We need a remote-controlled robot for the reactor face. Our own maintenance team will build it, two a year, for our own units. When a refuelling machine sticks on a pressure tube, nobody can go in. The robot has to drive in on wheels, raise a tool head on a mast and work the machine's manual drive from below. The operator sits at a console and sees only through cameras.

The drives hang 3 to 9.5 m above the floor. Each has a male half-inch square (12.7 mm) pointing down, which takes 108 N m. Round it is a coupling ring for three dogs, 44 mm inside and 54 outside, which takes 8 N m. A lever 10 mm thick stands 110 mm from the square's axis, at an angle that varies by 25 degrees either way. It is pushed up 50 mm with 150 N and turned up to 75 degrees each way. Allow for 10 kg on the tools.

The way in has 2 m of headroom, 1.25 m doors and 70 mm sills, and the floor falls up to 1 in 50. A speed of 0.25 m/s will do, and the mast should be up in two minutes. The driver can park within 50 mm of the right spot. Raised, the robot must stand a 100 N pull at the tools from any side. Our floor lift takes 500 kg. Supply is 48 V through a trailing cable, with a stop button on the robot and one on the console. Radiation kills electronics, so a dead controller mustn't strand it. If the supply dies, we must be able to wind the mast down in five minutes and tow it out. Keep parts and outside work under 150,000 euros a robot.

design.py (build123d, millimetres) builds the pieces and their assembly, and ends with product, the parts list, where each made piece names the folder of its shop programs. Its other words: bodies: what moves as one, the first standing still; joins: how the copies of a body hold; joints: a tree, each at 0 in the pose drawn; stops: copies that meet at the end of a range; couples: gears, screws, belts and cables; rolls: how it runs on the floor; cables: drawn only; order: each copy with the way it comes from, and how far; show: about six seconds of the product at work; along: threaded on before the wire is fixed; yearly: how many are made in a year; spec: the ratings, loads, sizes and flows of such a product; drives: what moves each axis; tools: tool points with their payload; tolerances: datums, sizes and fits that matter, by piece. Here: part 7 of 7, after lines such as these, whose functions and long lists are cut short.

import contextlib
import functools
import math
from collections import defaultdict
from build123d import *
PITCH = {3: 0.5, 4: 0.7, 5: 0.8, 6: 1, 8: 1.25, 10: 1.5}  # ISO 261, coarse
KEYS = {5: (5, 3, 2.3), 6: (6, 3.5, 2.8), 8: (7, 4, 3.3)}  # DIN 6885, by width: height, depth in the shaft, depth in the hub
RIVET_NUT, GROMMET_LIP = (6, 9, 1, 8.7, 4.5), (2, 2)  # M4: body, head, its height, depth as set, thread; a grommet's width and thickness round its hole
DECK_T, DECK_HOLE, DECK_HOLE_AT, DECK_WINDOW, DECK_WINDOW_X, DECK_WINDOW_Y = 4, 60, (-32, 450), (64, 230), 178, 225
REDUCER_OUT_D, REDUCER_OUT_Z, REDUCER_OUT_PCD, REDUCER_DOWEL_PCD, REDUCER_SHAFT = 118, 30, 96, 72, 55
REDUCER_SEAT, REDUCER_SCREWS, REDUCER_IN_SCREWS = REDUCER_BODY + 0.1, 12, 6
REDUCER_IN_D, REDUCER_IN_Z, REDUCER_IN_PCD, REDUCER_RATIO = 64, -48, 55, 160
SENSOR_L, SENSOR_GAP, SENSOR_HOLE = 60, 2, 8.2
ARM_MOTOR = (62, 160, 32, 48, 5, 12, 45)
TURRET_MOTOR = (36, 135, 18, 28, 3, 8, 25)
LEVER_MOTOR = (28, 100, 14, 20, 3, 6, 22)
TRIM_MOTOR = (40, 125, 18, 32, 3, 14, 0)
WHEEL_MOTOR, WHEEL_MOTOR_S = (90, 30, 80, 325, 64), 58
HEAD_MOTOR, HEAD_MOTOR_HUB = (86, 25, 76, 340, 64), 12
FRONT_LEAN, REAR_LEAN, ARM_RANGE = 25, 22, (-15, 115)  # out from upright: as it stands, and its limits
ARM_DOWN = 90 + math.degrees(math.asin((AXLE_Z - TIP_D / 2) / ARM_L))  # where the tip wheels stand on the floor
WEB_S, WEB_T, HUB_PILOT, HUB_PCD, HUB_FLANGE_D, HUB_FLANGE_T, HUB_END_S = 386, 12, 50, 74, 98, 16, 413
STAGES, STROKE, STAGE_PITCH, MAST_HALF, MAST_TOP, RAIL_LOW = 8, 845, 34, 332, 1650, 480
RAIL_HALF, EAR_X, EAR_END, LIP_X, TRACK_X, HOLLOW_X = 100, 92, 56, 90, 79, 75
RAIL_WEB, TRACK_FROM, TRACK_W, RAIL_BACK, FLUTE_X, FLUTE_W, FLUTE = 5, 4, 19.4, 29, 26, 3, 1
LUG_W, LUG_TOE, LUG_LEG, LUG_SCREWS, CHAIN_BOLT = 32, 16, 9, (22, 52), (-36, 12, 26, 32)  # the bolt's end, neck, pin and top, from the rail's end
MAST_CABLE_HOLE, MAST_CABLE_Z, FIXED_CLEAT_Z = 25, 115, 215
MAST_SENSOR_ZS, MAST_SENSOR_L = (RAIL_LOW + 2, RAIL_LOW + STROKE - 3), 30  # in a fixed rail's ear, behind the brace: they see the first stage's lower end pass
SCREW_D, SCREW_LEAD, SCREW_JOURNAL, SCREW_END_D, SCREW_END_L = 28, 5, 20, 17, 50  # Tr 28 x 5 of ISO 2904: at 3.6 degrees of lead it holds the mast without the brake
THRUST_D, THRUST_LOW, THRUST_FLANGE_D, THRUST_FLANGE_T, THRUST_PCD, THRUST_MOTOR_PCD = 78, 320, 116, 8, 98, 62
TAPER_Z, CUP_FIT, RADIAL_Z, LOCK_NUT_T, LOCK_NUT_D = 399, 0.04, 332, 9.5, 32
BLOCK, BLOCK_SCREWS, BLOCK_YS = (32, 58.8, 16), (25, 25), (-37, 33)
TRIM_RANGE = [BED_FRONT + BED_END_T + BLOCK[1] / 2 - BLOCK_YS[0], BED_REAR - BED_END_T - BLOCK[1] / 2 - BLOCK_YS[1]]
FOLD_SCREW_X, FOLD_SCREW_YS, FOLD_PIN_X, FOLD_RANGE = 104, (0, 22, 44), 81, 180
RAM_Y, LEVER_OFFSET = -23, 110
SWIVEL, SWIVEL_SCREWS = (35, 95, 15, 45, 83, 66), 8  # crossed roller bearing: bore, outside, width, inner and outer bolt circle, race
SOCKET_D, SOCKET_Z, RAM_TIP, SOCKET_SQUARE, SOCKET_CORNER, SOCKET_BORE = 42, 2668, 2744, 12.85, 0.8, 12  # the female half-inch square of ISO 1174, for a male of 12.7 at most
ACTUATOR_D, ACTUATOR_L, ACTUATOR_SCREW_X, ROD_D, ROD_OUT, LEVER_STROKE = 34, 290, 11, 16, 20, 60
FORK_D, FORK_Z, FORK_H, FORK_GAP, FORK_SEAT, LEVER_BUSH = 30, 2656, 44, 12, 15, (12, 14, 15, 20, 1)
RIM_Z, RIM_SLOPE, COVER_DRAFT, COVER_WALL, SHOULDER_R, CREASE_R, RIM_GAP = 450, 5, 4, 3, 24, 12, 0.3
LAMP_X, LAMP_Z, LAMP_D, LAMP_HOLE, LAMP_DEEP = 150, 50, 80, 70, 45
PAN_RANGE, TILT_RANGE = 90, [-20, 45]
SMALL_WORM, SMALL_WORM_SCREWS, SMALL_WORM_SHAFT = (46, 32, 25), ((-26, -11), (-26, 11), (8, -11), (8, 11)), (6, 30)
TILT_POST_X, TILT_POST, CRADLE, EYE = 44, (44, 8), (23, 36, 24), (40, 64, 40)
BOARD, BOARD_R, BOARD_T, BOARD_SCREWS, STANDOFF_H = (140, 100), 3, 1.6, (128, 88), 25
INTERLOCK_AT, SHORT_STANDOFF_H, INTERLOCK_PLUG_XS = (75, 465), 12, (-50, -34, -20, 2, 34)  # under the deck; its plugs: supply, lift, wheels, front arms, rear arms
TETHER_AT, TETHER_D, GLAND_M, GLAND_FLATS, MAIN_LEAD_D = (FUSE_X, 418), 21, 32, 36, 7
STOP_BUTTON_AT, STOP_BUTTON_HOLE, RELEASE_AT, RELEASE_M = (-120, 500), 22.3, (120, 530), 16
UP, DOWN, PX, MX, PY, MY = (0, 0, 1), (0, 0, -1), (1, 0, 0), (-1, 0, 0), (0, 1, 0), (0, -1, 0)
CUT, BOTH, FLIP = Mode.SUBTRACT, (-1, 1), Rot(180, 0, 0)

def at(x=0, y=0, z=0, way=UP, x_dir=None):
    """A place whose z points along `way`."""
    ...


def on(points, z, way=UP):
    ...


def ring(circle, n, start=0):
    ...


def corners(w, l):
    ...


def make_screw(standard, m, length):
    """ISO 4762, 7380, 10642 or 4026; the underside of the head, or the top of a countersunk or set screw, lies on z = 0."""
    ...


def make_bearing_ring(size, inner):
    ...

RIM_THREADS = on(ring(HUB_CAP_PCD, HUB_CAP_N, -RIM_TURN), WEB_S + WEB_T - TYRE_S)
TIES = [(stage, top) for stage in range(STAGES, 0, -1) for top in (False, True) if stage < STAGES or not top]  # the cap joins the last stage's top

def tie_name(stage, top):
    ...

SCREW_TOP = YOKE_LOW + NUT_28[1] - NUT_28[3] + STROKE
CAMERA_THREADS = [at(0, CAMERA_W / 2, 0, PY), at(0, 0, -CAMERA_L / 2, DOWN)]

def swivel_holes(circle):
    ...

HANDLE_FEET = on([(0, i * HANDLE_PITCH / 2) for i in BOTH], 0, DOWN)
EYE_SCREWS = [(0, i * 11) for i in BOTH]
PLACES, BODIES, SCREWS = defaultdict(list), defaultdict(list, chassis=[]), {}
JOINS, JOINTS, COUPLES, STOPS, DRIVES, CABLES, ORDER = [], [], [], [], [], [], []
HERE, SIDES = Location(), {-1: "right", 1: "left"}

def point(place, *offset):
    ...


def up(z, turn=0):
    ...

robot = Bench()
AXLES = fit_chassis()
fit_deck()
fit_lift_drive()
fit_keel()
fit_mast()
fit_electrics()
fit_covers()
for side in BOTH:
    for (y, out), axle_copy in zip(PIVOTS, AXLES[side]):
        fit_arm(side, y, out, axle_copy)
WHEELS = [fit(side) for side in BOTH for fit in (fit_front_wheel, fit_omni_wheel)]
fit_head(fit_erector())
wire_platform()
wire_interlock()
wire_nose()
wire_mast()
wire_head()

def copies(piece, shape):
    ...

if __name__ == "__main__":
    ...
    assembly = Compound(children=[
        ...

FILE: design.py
        *copies("Outer ring 608", make_bearing_ring("608", False)),  # Outer ring 608
        *copies("Outer ring 6004", make_bearing_ring("6004", False)),  # Outer ring 6004
        *copies("Outer ring 6006", make_bearing_ring("6006", False)),  # Outer ring 6006
        *copies("Outer ring 6204", make_bearing_ring("6204", False)),  # Outer ring 6204
        *copies("Outer ring NKI15", make_bearing_ring("NKI15", False)),  # Outer ring NKI15
        *copies("Outer ring 6805", make_bearing_ring("6805", False)),  # Outer ring 6805
        *copies("Outer ring 6807", make_bearing_ring("6807", False)),  # Outer ring 6807
        *copies("Black screw M4x8", make_screw("ISO7380", 4, 8)),  # Black screw M4x8
        *copies("Button screw M3x6", make_screw("ISO7380", 3, 6)),  # Button screw M3x6
        *copies("Button screw M3x8", make_screw("ISO7380", 3, 8)),  # Button screw M3x8
        *copies("Button screw M3x10", make_screw("ISO7380", 3, 10)),  # Button screw M3x10
        *copies("Button screw M4x6", make_screw("ISO7380", 4, 6)),  # Button screw M4x6
        *copies("Button screw M4x8", make_screw("ISO7380", 4, 8)),  # Button screw M4x8
        *copies("Button screw M4x10", make_screw("ISO7380", 4, 10)),  # Button screw M4x10
        *copies("Button screw M4x12", make_screw("ISO7380", 4, 12)),  # Button screw M4x12
        *copies("Button screw M4x16", make_screw("ISO7380", 4, 16)),  # Button screw M4x16
        *copies("Button screw M4x20", make_screw("ISO7380", 4, 20)),  # Button screw M4x20
        *copies("Button screw M5x10", make_screw("ISO7380", 5, 10)),  # Button screw M5x10
        *copies("Button screw M5x12", make_screw("ISO7380", 5, 12)),  # Button screw M5x12
        *copies("Button screw M6x12", make_screw("ISO7380", 6, 12)),  # Button screw M6x12
        *copies("Button screw M6x20", make_screw("ISO7380", 6, 20)),  # Button screw M6x20
        *copies("Button screw M6x25", make_screw("ISO7380", 6, 25)),  # Button screw M6x25
        *copies("Button screw M8x16", make_screw("ISO7380", 8, 16)),  # Button screw M8x16
        *copies("Button screw M8x20", make_screw("ISO7380", 8, 20)),  # Button screw M8x20
        *copies("Button screw M8x25", make_screw("ISO7380", 8, 25)),  # Button screw M8x25
        *copies("Button screw M8x30", make_screw("ISO7380", 8, 30)),  # Button screw M8x30
        *copies("Cap screw M3x8", make_screw("ISO4762", 3, 8)),  # Cap screw M3x8
        *copies("Cap screw M3x10", make_screw("ISO4762", 3, 10)),  # Cap screw M3x10
        *copies("Cap screw M3x12", make_screw("ISO4762", 3, 12)),  # Cap screw M3x12
        *copies("Cap screw M3x14", make_screw("ISO4762", 3, 14)),  # Cap screw M3x14
        *copies("Cap screw M4x10", make_screw("ISO4762", 4, 10)),  # Cap screw M4x10
        *copies("Cap screw M4x12", make_screw("ISO4762", 4, 12)),  # Cap screw M4x12
        *copies("Cap screw M4x16", make_screw("ISO4762", 4, 16)),  # Cap screw M4x16
        *copies("Cap screw M4x25", make_screw("ISO4762", 4, 25)),  # Cap screw M4x25
        *copies("Cap screw M5x12", make_screw("ISO4762", 5, 12)),  # Cap screw M5x12
        *copies("Cap screw M5x16", make_screw("ISO4762", 5, 16)),  # Cap screw M5x16
        *copies("Cap screw M5x20", make_screw("ISO4762", 5, 20)),  # Cap screw M5x20
        *copies("Cap screw M5x30", make_screw("ISO4762", 5, 30)),  # Cap screw M5x30
        *copies("Cap screw M6x10", make_screw("ISO4762", 6, 10)),  # Cap screw M6x10
        *copies("Cap screw M6x12", make_screw("ISO4762", 6, 12)),  # Cap screw M6x12
        *copies("Cap screw M6x16", make_screw("ISO4762", 6, 16)),  # Cap screw M6x16
        *copies("Cap screw M6x20", make_screw("ISO4762", 6, 20)),  # Cap screw M6x20
        *copies("Cap screw M6x25", make_screw("ISO4762", 6, 25)),  # Cap screw M6x25
        *copies("Cap screw M6x30", make_screw("ISO4762", 6, 30)),  # Cap screw M6x30
        *copies("Cap screw M6x35", make_screw("ISO4762", 6, 35)),  # Cap screw M6x35
        *copies("Cap screw M6x40", make_screw("ISO4762", 6, 40)),  # Cap screw M6x40
        *copies("Cap screw M6x80", make_screw("ISO4762", 6, 80)),  # Cap screw M6x80
        *copies("Cap screw M8x20", make_screw("ISO4762", 8, 20)),  # Cap screw M8x20
        *copies("Cap screw M8x25", make_screw("ISO4762", 8, 25)),  # Cap screw M8x25
        *copies("Cap screw M8x30", make_screw("ISO4762", 8, 30)),  # Cap screw M8x30
        *copies("Cap screw M8x35", make_screw("ISO4762", 8, 35)),  # Cap screw M8x35
        *copies("Cap screw M8x45", make_screw("ISO4762", 8, 45)),  # Cap screw M8x45
        *copies("Cap screw M8x50", make_screw("ISO4762", 8, 50)),  # Cap screw M8x50
        *copies("Cap screw M8x60", make_screw("ISO4762", 8, 60)),  # Cap screw M8x60
        *copies("Cap screw M8x65", make_screw("ISO4762", 8, 65)),  # Cap screw M8x65
        *copies("Cap screw M10x25", make_screw("ISO4762", 10, 25)),  # Cap screw M10x25
        *copies("Set screw M3x4", make_screw("ISO4026", 3, 4)),  # Set screw M3x4
        *copies("Set screw M4x5", make_screw("ISO4026", 4, 5)),  # Set screw M4x5
        *copies("Set screw M4x10", make_screw("ISO4026", 4, 10)),  # Set screw M4x10
        *copies("Set screw M5x6", make_screw("ISO4026", 5, 6)),  # Set screw M5x6
        *copies("Set screw M5x8", make_screw("ISO4026", 5, 8)),  # Set screw M5x8
        *copies("Set screw M5x10", make_screw("ISO4026", 5, 10)),  # Set screw M5x10
        *copies("Set screw M5x12", make_screw("ISO4026", 5, 12)),  # Set screw M5x12
        *copies("Set screw M6x8", make_screw("ISO4026", 6, 8)),  # Set screw M6x8
        *copies("Set screw M6x10", make_screw("ISO4026", 6, 10)),  # Set screw M6x10
        *copies("Set screw M6x35", make_screw("ISO4026", 6, 35)),  # Set screw M6x35
        *copies("Set screw M8x20", make_screw("ISO4026", 8, 20)),  # Set screw M8x20
        *copies("Sunk screw M3x8", make_screw("ISO10642", 3, 8)),  # Sunk screw M3x8
        *copies("Sunk screw M4x12", make_screw("ISO10642", 4, 12)),  # Sunk screw M4x12
        *copies("Sunk screw M4x16", make_screw("ISO10642", 4, 16)),  # Sunk screw M4x16
        *copies("Sunk screw M4x25", make_screw("ISO10642", 4, 25)),  # Sunk screw M4x25
        *copies("Sunk screw M4x30", make_screw("ISO10642", 4, 30)),  # Sunk screw M4x30
        *copies("Sunk screw M5x12", make_screw("ISO10642", 5, 12)),  # Sunk screw M5x12
        *copies("Sunk screw M5x16", make_screw("ISO10642", 5, 16)),  # Sunk screw M5x16
        *copies("Sunk screw M6x12", make_screw("ISO10642", 6, 12)),  # Sunk screw M6x12
        *copies("Sunk screw M6x16", make_screw("ISO10642", 6, 16)),  # Sunk screw M6x16
        *copies("Sunk screw M6x20", make_screw("ISO10642", 6, 20)),  # Sunk screw M6x20
        *copies("Sunk screw M6x30", make_screw("ISO10642", 6, 30)),  # Sunk screw M6x30
        *copies("Sunk screw M8x20", make_screw("ISO10642", 8, 20)),  # Sunk screw M8x20
        *copies("Sunk screw M8x25", make_screw("ISO10642", 8, 25)),  # Sunk screw M8x25
        *copies("Sunk screw M8x30", make_screw("ISO10642", 8, 30)),  # Sunk screw M8x30
        *copies("Sunk screw M10x25", make_screw("ISO10642", 10, 25)),  # Sunk screw M10x25
    ])


# ================================================================ product
AL, SHEET_AL, STEEL, ALLOY, STAINLESS = "aluminium 6061-T6", "aluminium 5052-H32", "steel C45", "alloy steel 42CrMo4", "stainless steel 304"
BRIGHT, BLUE, PALE, DARK, BLACK, YELLOW, WHITE = "aluminium", "#0f8fd0 paint", "#d9d5c5 paint", "#3a4046 paint", "#17181a paint", "#f6e27a paint", "#e9ebee paint"


def made(material, finish, *names):
    return {name: {"folder": name.lower().replace(" ", "_"), "material": material, "finish": finish} for name in names}


def bought(name, grams, finish="steel", material="steel", threads=()):
    return {"bought": name, "grams": grams, "finish": finish, "material": material, **({"threads": list(threads)} if threads else {})}


def female(places, m, depth, pitch=0):
    return [{"male": False, "d": m, "pitch": pitch or PITCH[m], "from": point(p), "to": point(p, 0, 0, -depth)} for p in places]


def male(m, pitch, z0, z1):
    return [{"male": True, "d": m, "pitch": pitch, "from": [0, 0, z0], "to": [0, 0, z1]}]


def gearmotor(piece, name, grams, sizes, finish=DARK):
    circle, screw = sizes[3:5]
    return {piece: bought(name, round(0.9 * grams), finish, threads=female(on(ring(circle, 4, 45), 0), screw, 2.5 * screw) if screw else ()), f"{piece} shaft": bought(name, round(0.0055 * sizes[5] ** 2 * (sizes[6] + 17), 1))}


def angle_motor(piece, name, grams, sizes, finish=DARK, screw=()):
    cube, square = sizes[0], sizes[4]
    holes_in_case = female(on(corners(square, square), 0, DOWN), 6, 14) + female([at(i * square / 2, j * cube / 2, cube / 2, (0, j, 0)) for i in BOTH for j in BOTH], 8, 16)
    return {piece: bought(name, round(0.9 * grams), finish, threads=holes_in_case), f"{piece} output": bought(name, round(0.1 * grams), threads=screw)}


REDUCER = "strain wave reducer, size 40 high torque, 160:1, 586 N m average, 841 peak and 1530 momentary, hollow shaft, with crossed roller bearing"
WHEEL = "scooter wheel 10 x 1.85 with its tyre"
LIFT_SCREW, LIFT_MOTOR = "self-locking lead screw Tr 28 x 5 with bronze flange nut, ends machined", "worm gear motor 48 V 600 W, 20:1, with brake, encoder and crank socket"
SLIDE, TRIM_SCREW, SWIVEL_NAME = "miniature profile rail, size 15, with two long blocks", "ball screw 12 x 4 with flange nut, ends machined", "crossed roller bearing 35 x 95 x 15"
HEAD_GEARS, HUB_SCREW = "bevel-planetary gear motor 48 V {} W, {}:1, {} N m, with brake and multi-turn absolute encoder", female([at(-HEAD_MOTOR[1] / 2 - 7.5, 0, HEAD_MOTOR[0] + HEAD_MOTOR_HUB / 2, MX)], 6, 7.5)
ACTUATOR, SMALL_WORM_NAME = "in-line linear actuator 48 V 10 W, 200 N, stroke 60, with absolute encoder", "worm gear motor 12 V 3 W, 600:1, with a potentiometer on its output"
GLAND, LAMP = "cable gland M32 x 1.5 for 14 to 21 mm", "reflector lamp 24 V 20 W for panel mounting"
AMPLIFIER = "two-axis servo amplifier 48 V 2 x {} A with brake outputs, current limits set by resistors, and inputs for enable, creep and a limit in each direction"
PIECES = {
    **made(AL, BRIGHT, "Side plate", "Cross member", "Keel member", "Nose rib", "Torque stay", "Gear case", "Drop post", "Wheel hub", "Omni hub", "Omni disc", "Omni plate", "Omni spacer", "Chain tensioner"),
    **made(AL, WHITE, "Omni cap"),
    **made("aluminium 7075-T6", BRIGHT, "Left drop plate", "Right drop plate", "Anchor lug"),
    **made(AL, BLUE, "Arm", "Arm lid", "Tip cap", "Hub cap"),
    **made(AL, BLACK, "Tip wheel"),
    **made(SHEET_AL, "#39423c paint", "Belly sheet", "Rear belly sheet"),
    **made(STEEL, "blackened steel", "Arm gear", "Arm pinion"),
    **made(ALLOY, "blackened steel", "Front axle", "Rear axle", "Tip shaft", "Omni stub"),
    **made(STAINLESS, "stainless steel", "End washer", "Tip spacer", "Seal sleeve"),
    **made("acetal (POM)", "white plastic", "Tension rocker", "Chain slipper", "Drop shoe", "Wear pad"),
    **made("PA6", "white plastic", "Roller core"),
    **made("TPU", "#e8452c plastic", "Tip tread"),
    **made("TPU", "#2c343c plastic", "Omni roller"),
    "Reducer": bought(REDUCER, 4300),
    "Reducer output": bought(REDUCER, 1800, threads=female(on(ring(REDUCER_OUT_PCD, REDUCER_SCREWS), REDUCER_OUT_Z), 8, 13)),
    "Reducer input": bought(REDUCER, 480, threads=female(on(ring(REDUCER_IN_PCD, REDUCER_IN_SCREWS), REDUCER_IN_Z, DOWN), 4, 7)),
    **gearmotor("Arm motor", "planetary gear motor 48 V 200 W, 10:1, with brake and multi-turn absolute encoder", 2200, ARM_MOTOR),
    **angle_motor("Wheel motor", "bevel-planetary gear motor 48 V 400 W, 220:1, with brake and encoder", 7000, WHEEL_MOTOR),
    "Tyre": bought(WHEEL, 2000, "#55524e rubber", "rubber"),
    "Rim": bought(WHEEL, 1800, BRIGHT, "aluminium", female(RIM_THREADS, 4, WEB_T)),
    "Side sprocket": bought("sprocket 08B-1, 19 teeth, bored, with two keyways", 380),
    "Arm sprocket": bought("sprocket 08B-1, 30 teeth, bored, with two keyways", 720),
    "Tip sprocket": bought("sprocket 08B-1, 14 teeth, bored, with two keyways", 160),
    "Drop sprocket": bought("sprocket 08B-1, 21 teeth, bored, with two keyways", 370),
    "Omni sprocket": bought("plate sprocket 08B-1, 14 teeth, drilled", 90),
    "Side chain": bought("roller chain 08B-1, 104 links", 910),
    "Arm chain": bought("roller chain 08B-1, 122 links", 1070),
    "Drop chain": bought("roller chain 08B-1, 30 links, riveted endless", 265),
    "Shaft seal": bought("shaft seal 45 x 62 x 8", 20, "black rubber", "rubber NBR"),
    "Circlip": bought("external circlip DIN 471 20 x 1.2", 2, "blackened steel", "spring steel"),
    **{piece: bought(f"inductive proximity switch M8 x 1 x {length}, 24 V, 4 mm on all metals, PNP make and break outputs", length / 3, threads=male(8, 1, 0, 8 - length))
       for piece, length in (("Limit switch", SENSOR_L), ("Mast switch", MAST_SENSOR_L))},
    "Switch nut": {"bought": "ISO4035 M8x1"},
    "Shoe nut": {"bought": "ISO4035 M6"},
    **{f"Dowel {size}": {"bought": f"ISO2338 {size}"} for size in ("4x12", "6x12", "6x16", "8x20", "10x20")},
    "Spring pin 4x12": bought("slotted spring pin ISO 8752 4 x 12", 0.7),
    "Roller pin": bought("dowel pin ISO 8734 8 x 95, hardened", 37),
    **made(AL, BRIGHT, "Deck", "Mast foot", "Rail shoe", "Fixed rail", "Stage rail", "Yoke plate", "Yoke beam", "Corner angle", "Brace plate", "Thrust housing", "Mast cap"),
    **made(AL, BRIGHT, "Sheave block", "Sheave pin", "Crank guide", "Tether clamp"),
    **made(AL, BRIGHT, *(f"Top tie {stage}" for stage in range(1, STAGES)), *(f"Tie {stage}" for stage in range(2, STAGES + 1))),
    **made(AL, BLUE, "Tie boss", "Tie cleat"),
    **made(STEEL, "blackened steel", "Chain anchor", "Sheave axle"),
    **made(ALLOY, "blackened steel", "Chain sheave"),
    **made("acetal (POM)", "black plastic", "Cable sheave", "Cable cleat"),
    **{f"{part} ring NKI15": bought("needle roller bearing NKI 15/16", grams) for part, grams in (("Inner", 13), ("Outer", 25))},
    "Anchor pin": bought("dowel pin ISO 8734 5 x 14, hardened", 2.1),
    "Chain bolt": bought("anchor bolt M8 for leaf chain LH0822, with its pin", 38, "blackened steel", threads=male(8, PITCH[8], *CHAIN_BOLT[:2])),
    "Thin nut": {"bought": "ISO4035 M8"},
    **{piece: {"bought": "ISO7040 M8"} for piece in ("Chain nut", "Clamp nut")},
    "Guide roller": bought("track roller 19 x 11 with a short stud M8", 24, threads=male(8, PITCH[8], 0, EAR_X - RAIL_HALF)),
    "Eccentric roller": bought("track roller 19 x 11 with an eccentric collar on a short stud M8", 27, threads=male(8, PITCH[8], EAR_X - RAIL_HALF + 0.5, EAR_X - RAIL_HALF - 5.5)),
    **{piece: {**bought(f"rubber grommet for a {hole} mm hole, {panel} mm panel", hole / 7, "black rubber", "rubber"), "flexible": True}
       for piece, hole, panel in (("Mast grommet", MAST_CABLE_HOLE, RAIL_WEB), ("Deck grommet", DECK_HOLE, DECK_T))},
    "Buffer": bought("rubber buffer 20 x 25, M6", 16, "black rubber", "rubber", male(6, 1, 0, -12)),
    "Taper cone": bought("taper roller bearing 30204", 80),
    "Taper cup": bought("taper roller bearing 30204", 45),
    "Lock nut": bought("lock nut KMK 4, M20 x 1, with locking insert", 30, threads=female([up(LOCK_NUT_T)], SCREW_JOURNAL, LOCK_NUT_T, 1)),
    "Lift screw": bought(LIFT_SCREW, 3950, threads=male(SCREW_JOURNAL, 1, THRUST_LOW + 1, RADIAL_Z + 1) + female([up(SCREW_TOP)], 8, 17)),
    "Lift nut": bought(LIFT_SCREW, 430, "bronze", "bronze"),
    "Lift motor": bought(LIFT_MOTOR, 8000, DARK),
    "Lift motor output": bought(LIFT_MOTOR, 300),
    **made(AL, BLUE, "Neck", "Bed", "Front bed end", "Rear bed end", "Hinge cap", "Dome ring"),
    **made(AL, BRIGHT, "Nut block", "Carriage", "Cheek", "Stalk foot", "Stalk", "Head base", "Head deck", "Carrier foot", "Lever carrier", "Ram sleeve", "Bridge", "Camera bracket", "Skirt cleat", "Pan plate", "Tilt post", "Cradle"),
    **made(AL, PALE, "Head side", "Turret", "Turret lid", "Fold case"),
    **made(AL, WHITE, "Head front", "Camera clamp", "Lever cap"),
    **made(AL, DARK, "Ram column", "Lever column"),
    **made(SHEET_AL, PALE, "Head tray", "Fold lid"),
    **made(SHEET_AL, BRIGHT, "Cover strap"),
    **made(SHEET_AL, BLACK, "Front skirt", "Side skirt", "Rear skirt", "Front collar", "Rear collar", "Left collar", "Right collar"),
    **made(SHEET_AL, YELLOW, "Sign plate", "Hatch"),
    **made(STEEL, "blackened steel", "Swing gear", "Coupling gear", "Turret pinion"),
    **made(ALLOY, "blackened steel", "Hinge shaft", "Ram spindle"),
    **made("case-hardening steel 16MnCr5", "blackened steel", "Fold gear", "Fold pinion"),
    **made(STAINLESS, "stainless steel", "Coupling tube", "Coupling crown", "Lever rod", "Lever fork", "Shield hood", "Hinge collar"),
    **made("stainless steel 420", "stainless steel", "Ram socket"),
    **made("acetal (POM)", "black plastic", "Stop pad", "Lead cleat"),
    **made("ABS", YELLOW, "Cover"),
    **made("PA12", YELLOW, "Dome"),
    **made("acrylic", "#14181c plastic", "Visor"),
    **made("FR4", "green plastic", "Controller board", "Relay board", "Interlock board"),
    **made(AL, PALE, "Camera post", "Camera foot"),
    "Junction box": bought("two-axis servo amplifier 48 V 2 x 2 A with brake output and current limits set by resistors, in a junction box", 160, WHITE, "aluminium"),
    "Slide rail": bought(SLIDE, 520),
    "Slide block": bought(SLIDE, 92, threads=female(on(corners(*BLOCK_SCREWS), BLOCK[2]), 3, 4)),
    "Trim screw": bought(TRIM_SCREW, 430),
    "Trim nut": bought(TRIM_SCREW, 130),
    **gearmotor("Trim motor", "planetary gear motor 48 V 40 W, 26:1, with multi-turn absolute encoder", 550, TRIM_MOTOR),
    **angle_motor("Fold motor", HEAD_GEARS.format(150, 2000, 170), 4800, HEAD_MOTOR, PALE, HUB_SCREW),
    **angle_motor("Ram motor", HEAD_GEARS.format(250, 200, 110), 5200, HEAD_MOTOR, DARK, HUB_SCREW),
    **gearmotor("Swing motor", "planetary gear motor 48 V 20 W, 260:1, with multi-turn absolute encoder", 480, TURRET_MOTOR),
    **gearmotor("Coupling motor", "planetary gear motor 48 V 30 W, 140:1, with multi-turn absolute encoder", 480, TURRET_MOTOR, "#3fa9ec paint"),
    **gearmotor("Lever motor", "planetary gear motor 48 V 6 W, 720:1, with thrust bearing and multi-turn absolute encoder", 220, LEVER_MOTOR),
    "Actuator": bought(ACTUATOR, 620, DARK, "aluminium", female(on([(i * ACTUATOR_SCREW_X, 0) for i in BOTH], 0, DOWN), 4, 10)),
    "Actuator rod": bought(ACTUATOR, 150, threads=male(8, PITCH[8], ACTUATOR_L + ROD_OUT, ACTUATOR_L + ROD_OUT + 12)),
    "Swivel outer ring": bought(SWIVEL_NAME, 400),
    "Swivel inner ring": bought(SWIVEL_NAME, 220, threads=female(on(swivel_holes(SWIVEL[3]), SWIVEL[2]), 4, SWIVEL[2])),
    "Hinge bush": bought("flanged bronze bush 25 x 32 x 18", 52, "bronze", "bronze"),
    "Lead sleeve": bought("rubber cable sleeve 3.2 x 8 x 4", 0.2, "black rubber", "rubber"),
    "Fold bush": bought("wrapped bush 25 x 28 x 12", 11, "bronze"),
    "Crown bush": bought("flanged wrapped bush 25 x 28 x 11.5", 14, "bronze"),
    "Lever bush": bought("flanged wrapped bush 12 x 14 x 15", 6, "bronze"),
    "Large washer": bought("large washer ISO 7093 M4, 12 x 1", 0.8, "blackened steel"),
    "Toothed washer": bought("serrated lock washer DIN 6798 A 4.3", 0.2, "zinc steel"),
    "Ring terminal": bought("insulated cable lug M4 for 6 mm2", 1.7, "tin", "copper"),

    "Rivet nut": bought("rivet nut M4 with flat head, as set in 3 mm", 1.4, "zinc steel", threads=female([up(RIVET_NUT[4] - RIVET_NUT[3])], 4, RIVET_NUT[4])),
    "Dowel 8x40": bought("dowel pin ISO 8734 8 x 40, hardened", 16),
    "Laser": bought("laser pointer module 12 V, 1 mW", 15, "brass", "brass"),
    "Camera": bought("radiation-tolerant camera 12 V 3 W", 380, "#9a9c9c paint", "aluminium", female(CAMERA_THREADS, 6, 11)),
    "Nose camera": bought("zoom camera block 12 V 3 W", 190, BLACK, "aluminium", female([at(EYE[0] / 2, y, 0, PX) for _, y in EYE_SCREWS], 3, 6)),
    "Camera motor": bought(SMALL_WORM_NAME, 150, threads=female(on(SMALL_WORM_SCREWS, 0), 3, 7)),
    "Camera motor shaft": bought(SMALL_WORM_NAME, 9),
    "Head driver": bought("five-axis servo amplifier 48 V 15 A with brake outputs, CAN bus and current limits set by resistors", 650, WHITE, "aluminium"),
    "Servo drive": bought(AMPLIFIER.format(20), 520, DARK, "aluminium"),
    "Arm amplifier": bought(AMPLIFIER.format(5), 520, DARK, "aluminium"),
    "Converter 24 V": bought("DC converter 48 V to 24 V 8 A, fused", 260, BRIGHT, "aluminium"),
    "Converter 12 V": bought("DC converter 48 V to 12 V 8 A, fused", 260, BRIGHT, "aluminium"),
    "Contactor": bought("DC contactor 48 V 60 A with mirror contact, coil 24 V with suppressor", 330, "black plastic", "PA6"),
    "Safety relay": bought("two-channel safety relay 24 V with monitored reset, three outputs of 6 A", 190, "yellow plastic", "PA6"),
    "Fuse": bought("terminal block for 10 mm2 with a 50 A main fuse, two fuses of 6 A and one of 2 A", 120, "black plastic", "PA6"),
    "Branch fuses": bought("fuse block 58 V with two fuses of 30 A, two of 10 A and one of 20 A", 120, "black plastic", "PA6"),
    "Tilt sensor": bought("two-axis tilt sensor 12 V with a contact that is closed within 1 degree of level", 80, BLACK, "aluminium"),
    "Shield floor": bought("lead sheet 4 mm, cut to size", 1190, "#6b7078 paint", "lead"),
    "Shield": bought("lead shielding box, walls 4 mm", 4000, "#6b7078 paint", "lead"),
    **{piece: bought(f"hexagon standoff M3 x {height}, male", height / 5, "brass", "brass", male(3, 0.5, 0, -stud) + female([up(height)], 3, 7))
       for piece, height, stud in (("Standoff", STANDOFF_H, 6), ("Short standoff", SHORT_STANDOFF_H, DECK_T))},
    "Tether gland": bought(GLAND, 105, "nickel", "brass", male(GLAND_M, 1.5, 0, -9)),
    "Gland nut": bought("gland lock nut M32 x 1.5", 13, "nickel", "brass", female([up(5)], GLAND_M, 5, 1.5)),
    "Release socket": bought("panel socket M12, 4 poles, 4 A, with a thread M16 x 1.5", 18, "nickel", "brass", male(RELEASE_M, 1.5, 0, -12)),
    "Release socket nut": bought("lock nut M16 x 1.5", 3, "nickel", "brass", female([up(3)], RELEASE_M, 3, 1.5)),
    "Port plug": bought("hole plug for a 25 mm hole, 2 mm panel", 2, "black plastic", "PA6"),
    "Handle": bought("bow handle 10 x 88, M4", 32, BLACK, "aluminium", female(HANDLE_FEET, 4, 10)),
    "Stop button": bought("emergency stop button 22 mm, 2 NC, 24 V 3 A", 60, "red plastic", "PA6", male(22, 1.5, 0, -47)),
    "Stop button nut": bought("panel nut M22 x 1.5", 2, "black plastic", "PA6", female([up(5)], 22, 5, 1.5)),
    "Plug": bought("rubber plug for a 12 mm hole", 4, "black rubber", "rubber"),
    "Lamp": bought(LAMP, 150, "chrome", "aluminium", male(LAMP_HOLE - 1, 2, 0, -20)),
    "Lamp glass": bought(LAMP, 28, "clear", "glass"),
    "Lamp nut": bought("ring nut of the lamp", 15, BRIGHT, "aluminium", female([up(-COVER_WALL)], LAMP_HOLE - 1, 6, 2)),
    **{f"{part} ring {size}": {"bought": f"BEARING {size}"} for size in ("608", "6004", "6204", "6805") for part in ("Inner", "Outer") if f"Inner ring {size}" in PLACES},
    **{f"{part} ring {size}": bought(f"ball bearing {size}-2RS", grams / 2) for size, grams in (("6006", 116), ("6807", 30)) for part in ("Inner", "Outer") if f"Inner ring {size}" in PLACES},
    **{f"Key {w}x{length}": bought(f"parallel key DIN 6885 A {w} x {KEYS[w][0]} x {length}", round(w * KEYS[w][0] * length * 0.0075, 1)) for w in KEYS for length in range(60) if f"Key {w}x{length}" in PLACES},
    **{piece: {"bought": name, "finish": "blackened steel" if piece.startswith("Black") else "zinc steel"} for piece, name in SCREWS.items()},
}

ARMS = [f"{end} {side} arm" for end in ("front", "rear") for side in SIDES.values()]

product = {
    "name": "KAEROT/m3 reactor-face robot",
    "yearly": 2,
    "pieces": PIECES,
    "bodies": dict(BODIES),
    "joins": JOINS,  # all screws and set screws in metal are set with thread locker, which isn't listed
    # The interlock board's relays act on the amplifiers' own inputs, so they bind controllers and jog relays alike. The mast rises only while all four arms are down and the platform is level.
    #   Until it is down again the wheels are off and the arms only creep: half a degree of roll trims the raised tools 83 to either side. The mast can always be lowered.
    #   Fully raised, the robot would tip at 4.5 degrees backward on its wheels alone; with its arms down it stands 18 degrees that way and 8 to the side.
    "joints": JOINTS,
    "stops": STOPS,
    "couples": COUPLES,
    "drives": DRIVES,
    "tools": [{"on": "Ram socket-1", "at": [0, RAM_Y, RAM_TIP], "payload_kg": 10},  # the tools bear only their reaction
              {"on": "Lever fork-1", "at": [0, RAM_Y + LEVER_OFFSET, FORK_Z + FORK_H], "payload_kg": 10}],
    "rolls": {"along": [0, -1, 0], "wheels": WHEELS},
    # 48 V, 50 A: tether (2 x 10 mm2, earth and console cores), main fuse, two contactors in series and the branch fuses, joined by single cores of 10 mm2.
    #   From there 8 mm leads go to the two servo drives (30 A) and the two arm amplifiers (10 A), and a flat cable at 20 A up the rear rails.
    #   A resistor on its amplifier limits each motor's current to the peak that is listed under "drives", which its gearing bears.
    #   Servo drive-1: lift motor (20 A). Servo drive-2: both wheel motors (15 A each). Arm amplifier-1 and -2: front and rear arm motors (3.6 A each).
    #   Junction box: trim motor (0.25 A) and fold motor (1.3 A). Head driver: ram (13 A), swing (0.4 A), coupling (0.8 A), actuator (0.3 A), lever motor (0.15 A), laser.
    #   Each motor's cable also carries its encoder and its brake, which the amplifier's brake output lifts. The encoders of the arms, and those above the mast, are absolute and need no homing.
    #   With the tether dead, a battery on the release socket lifts the wheels' brakes for towing, or the lift's brake. The lead screw still holds the mast, and a cordless drill winds it down in three minutes.
    #   The tether's earth core goes from the terminal block to a screw of its own on the deck.
    # 24 V, 8 A, in cables of 2 x 1 mm2: converter to the relay board, which fuses the lamps (1.7 A), its relays (0.2 A) and the safety relay with the contactors' coils (0.5 A) each on their own,
    #   and to the interlock board (0.4 A), which feeds the 18 switches and the level contact and has a lead to each of the four amplifiers.
    #   An arm's "low" and "high" switch, in parallel, permit lowering, and its "top" switch permits raising; the mast's two do the like. So a tripped limit stops that direction only.
    #   An arm is down while it covers "low" and has left "floor". Every permit is a live signal: a broken lead withdraws it.
    #   Each of the safety relay's two channels runs through the stop button and, by the tether, the console's. It drops both contactors, which cuts all drives, and the brakes fall in.
    #   It closes again only on the console's reset, and only if the mirror contacts show both contactors open.
    # 12 V, 8 A, in cables of 2 x 1 mm2: converter to the terminal block and to the relay board. The console's lines, the amplifiers' bus and jog inputs, tilt sensor, nose camera, and pan and tilt motors (0.25 A each) all end there.
    #   Its relays hand supply and signals to the main or the spare controller board, each by its own harness, and jog the amplifiers with neither.
    #   The flat cable on the front rails takes the CAN bus, the withdraw line and 12 V (2 A fuse) from the terminal block up the mast, and brings the four head cameras' video down.
    # A cable has all its cores in one sheath, and the keyed plugs at its ends are left out; the first fourteen are the mast's leaf chains
    "cables": CABLES,
    "order": ORDER,
    "tolerances": {"together": [["Head base", "Hinge shaft"], *[[tie_name(*each), "Stage rail"] for each in TIES]]},  # at assembly the reamer is run through both pieces, and then the pin is driven
    "spec": {"grams": 358000, "volts": 48, "loads": [{"joint": "ram", "newton_metres": 108}]},
    "show": [{"move": {"roll": 500, "camera pan": 45}, "seconds": 1},
             {"move": {**{arm: ARM_DOWN - (FRONT_LEAN if "front" in arm else REAR_LEAN) for arm in ARMS}, "camera pan": 0, "camera tilt": TILT_RANGE[1]}, "seconds": 1},
             {"move": {"stage 1": 200, "trim": -80, "turret": 25}, "seconds": 1.2},
             {"move": {"lever push": LEVER_STROKE, "lever turn": 90, "coupling": 120, "ram": 360}, "seconds": 1},
             {"move": {"lever push": 0, "lever turn": 0, "turret": 0, "stage 1": 0, "trim": TRIM_RANGE[0]}, "seconds": 1},
             {"move": {"fold": FOLD_RANGE}, "seconds": 1.3}],
}
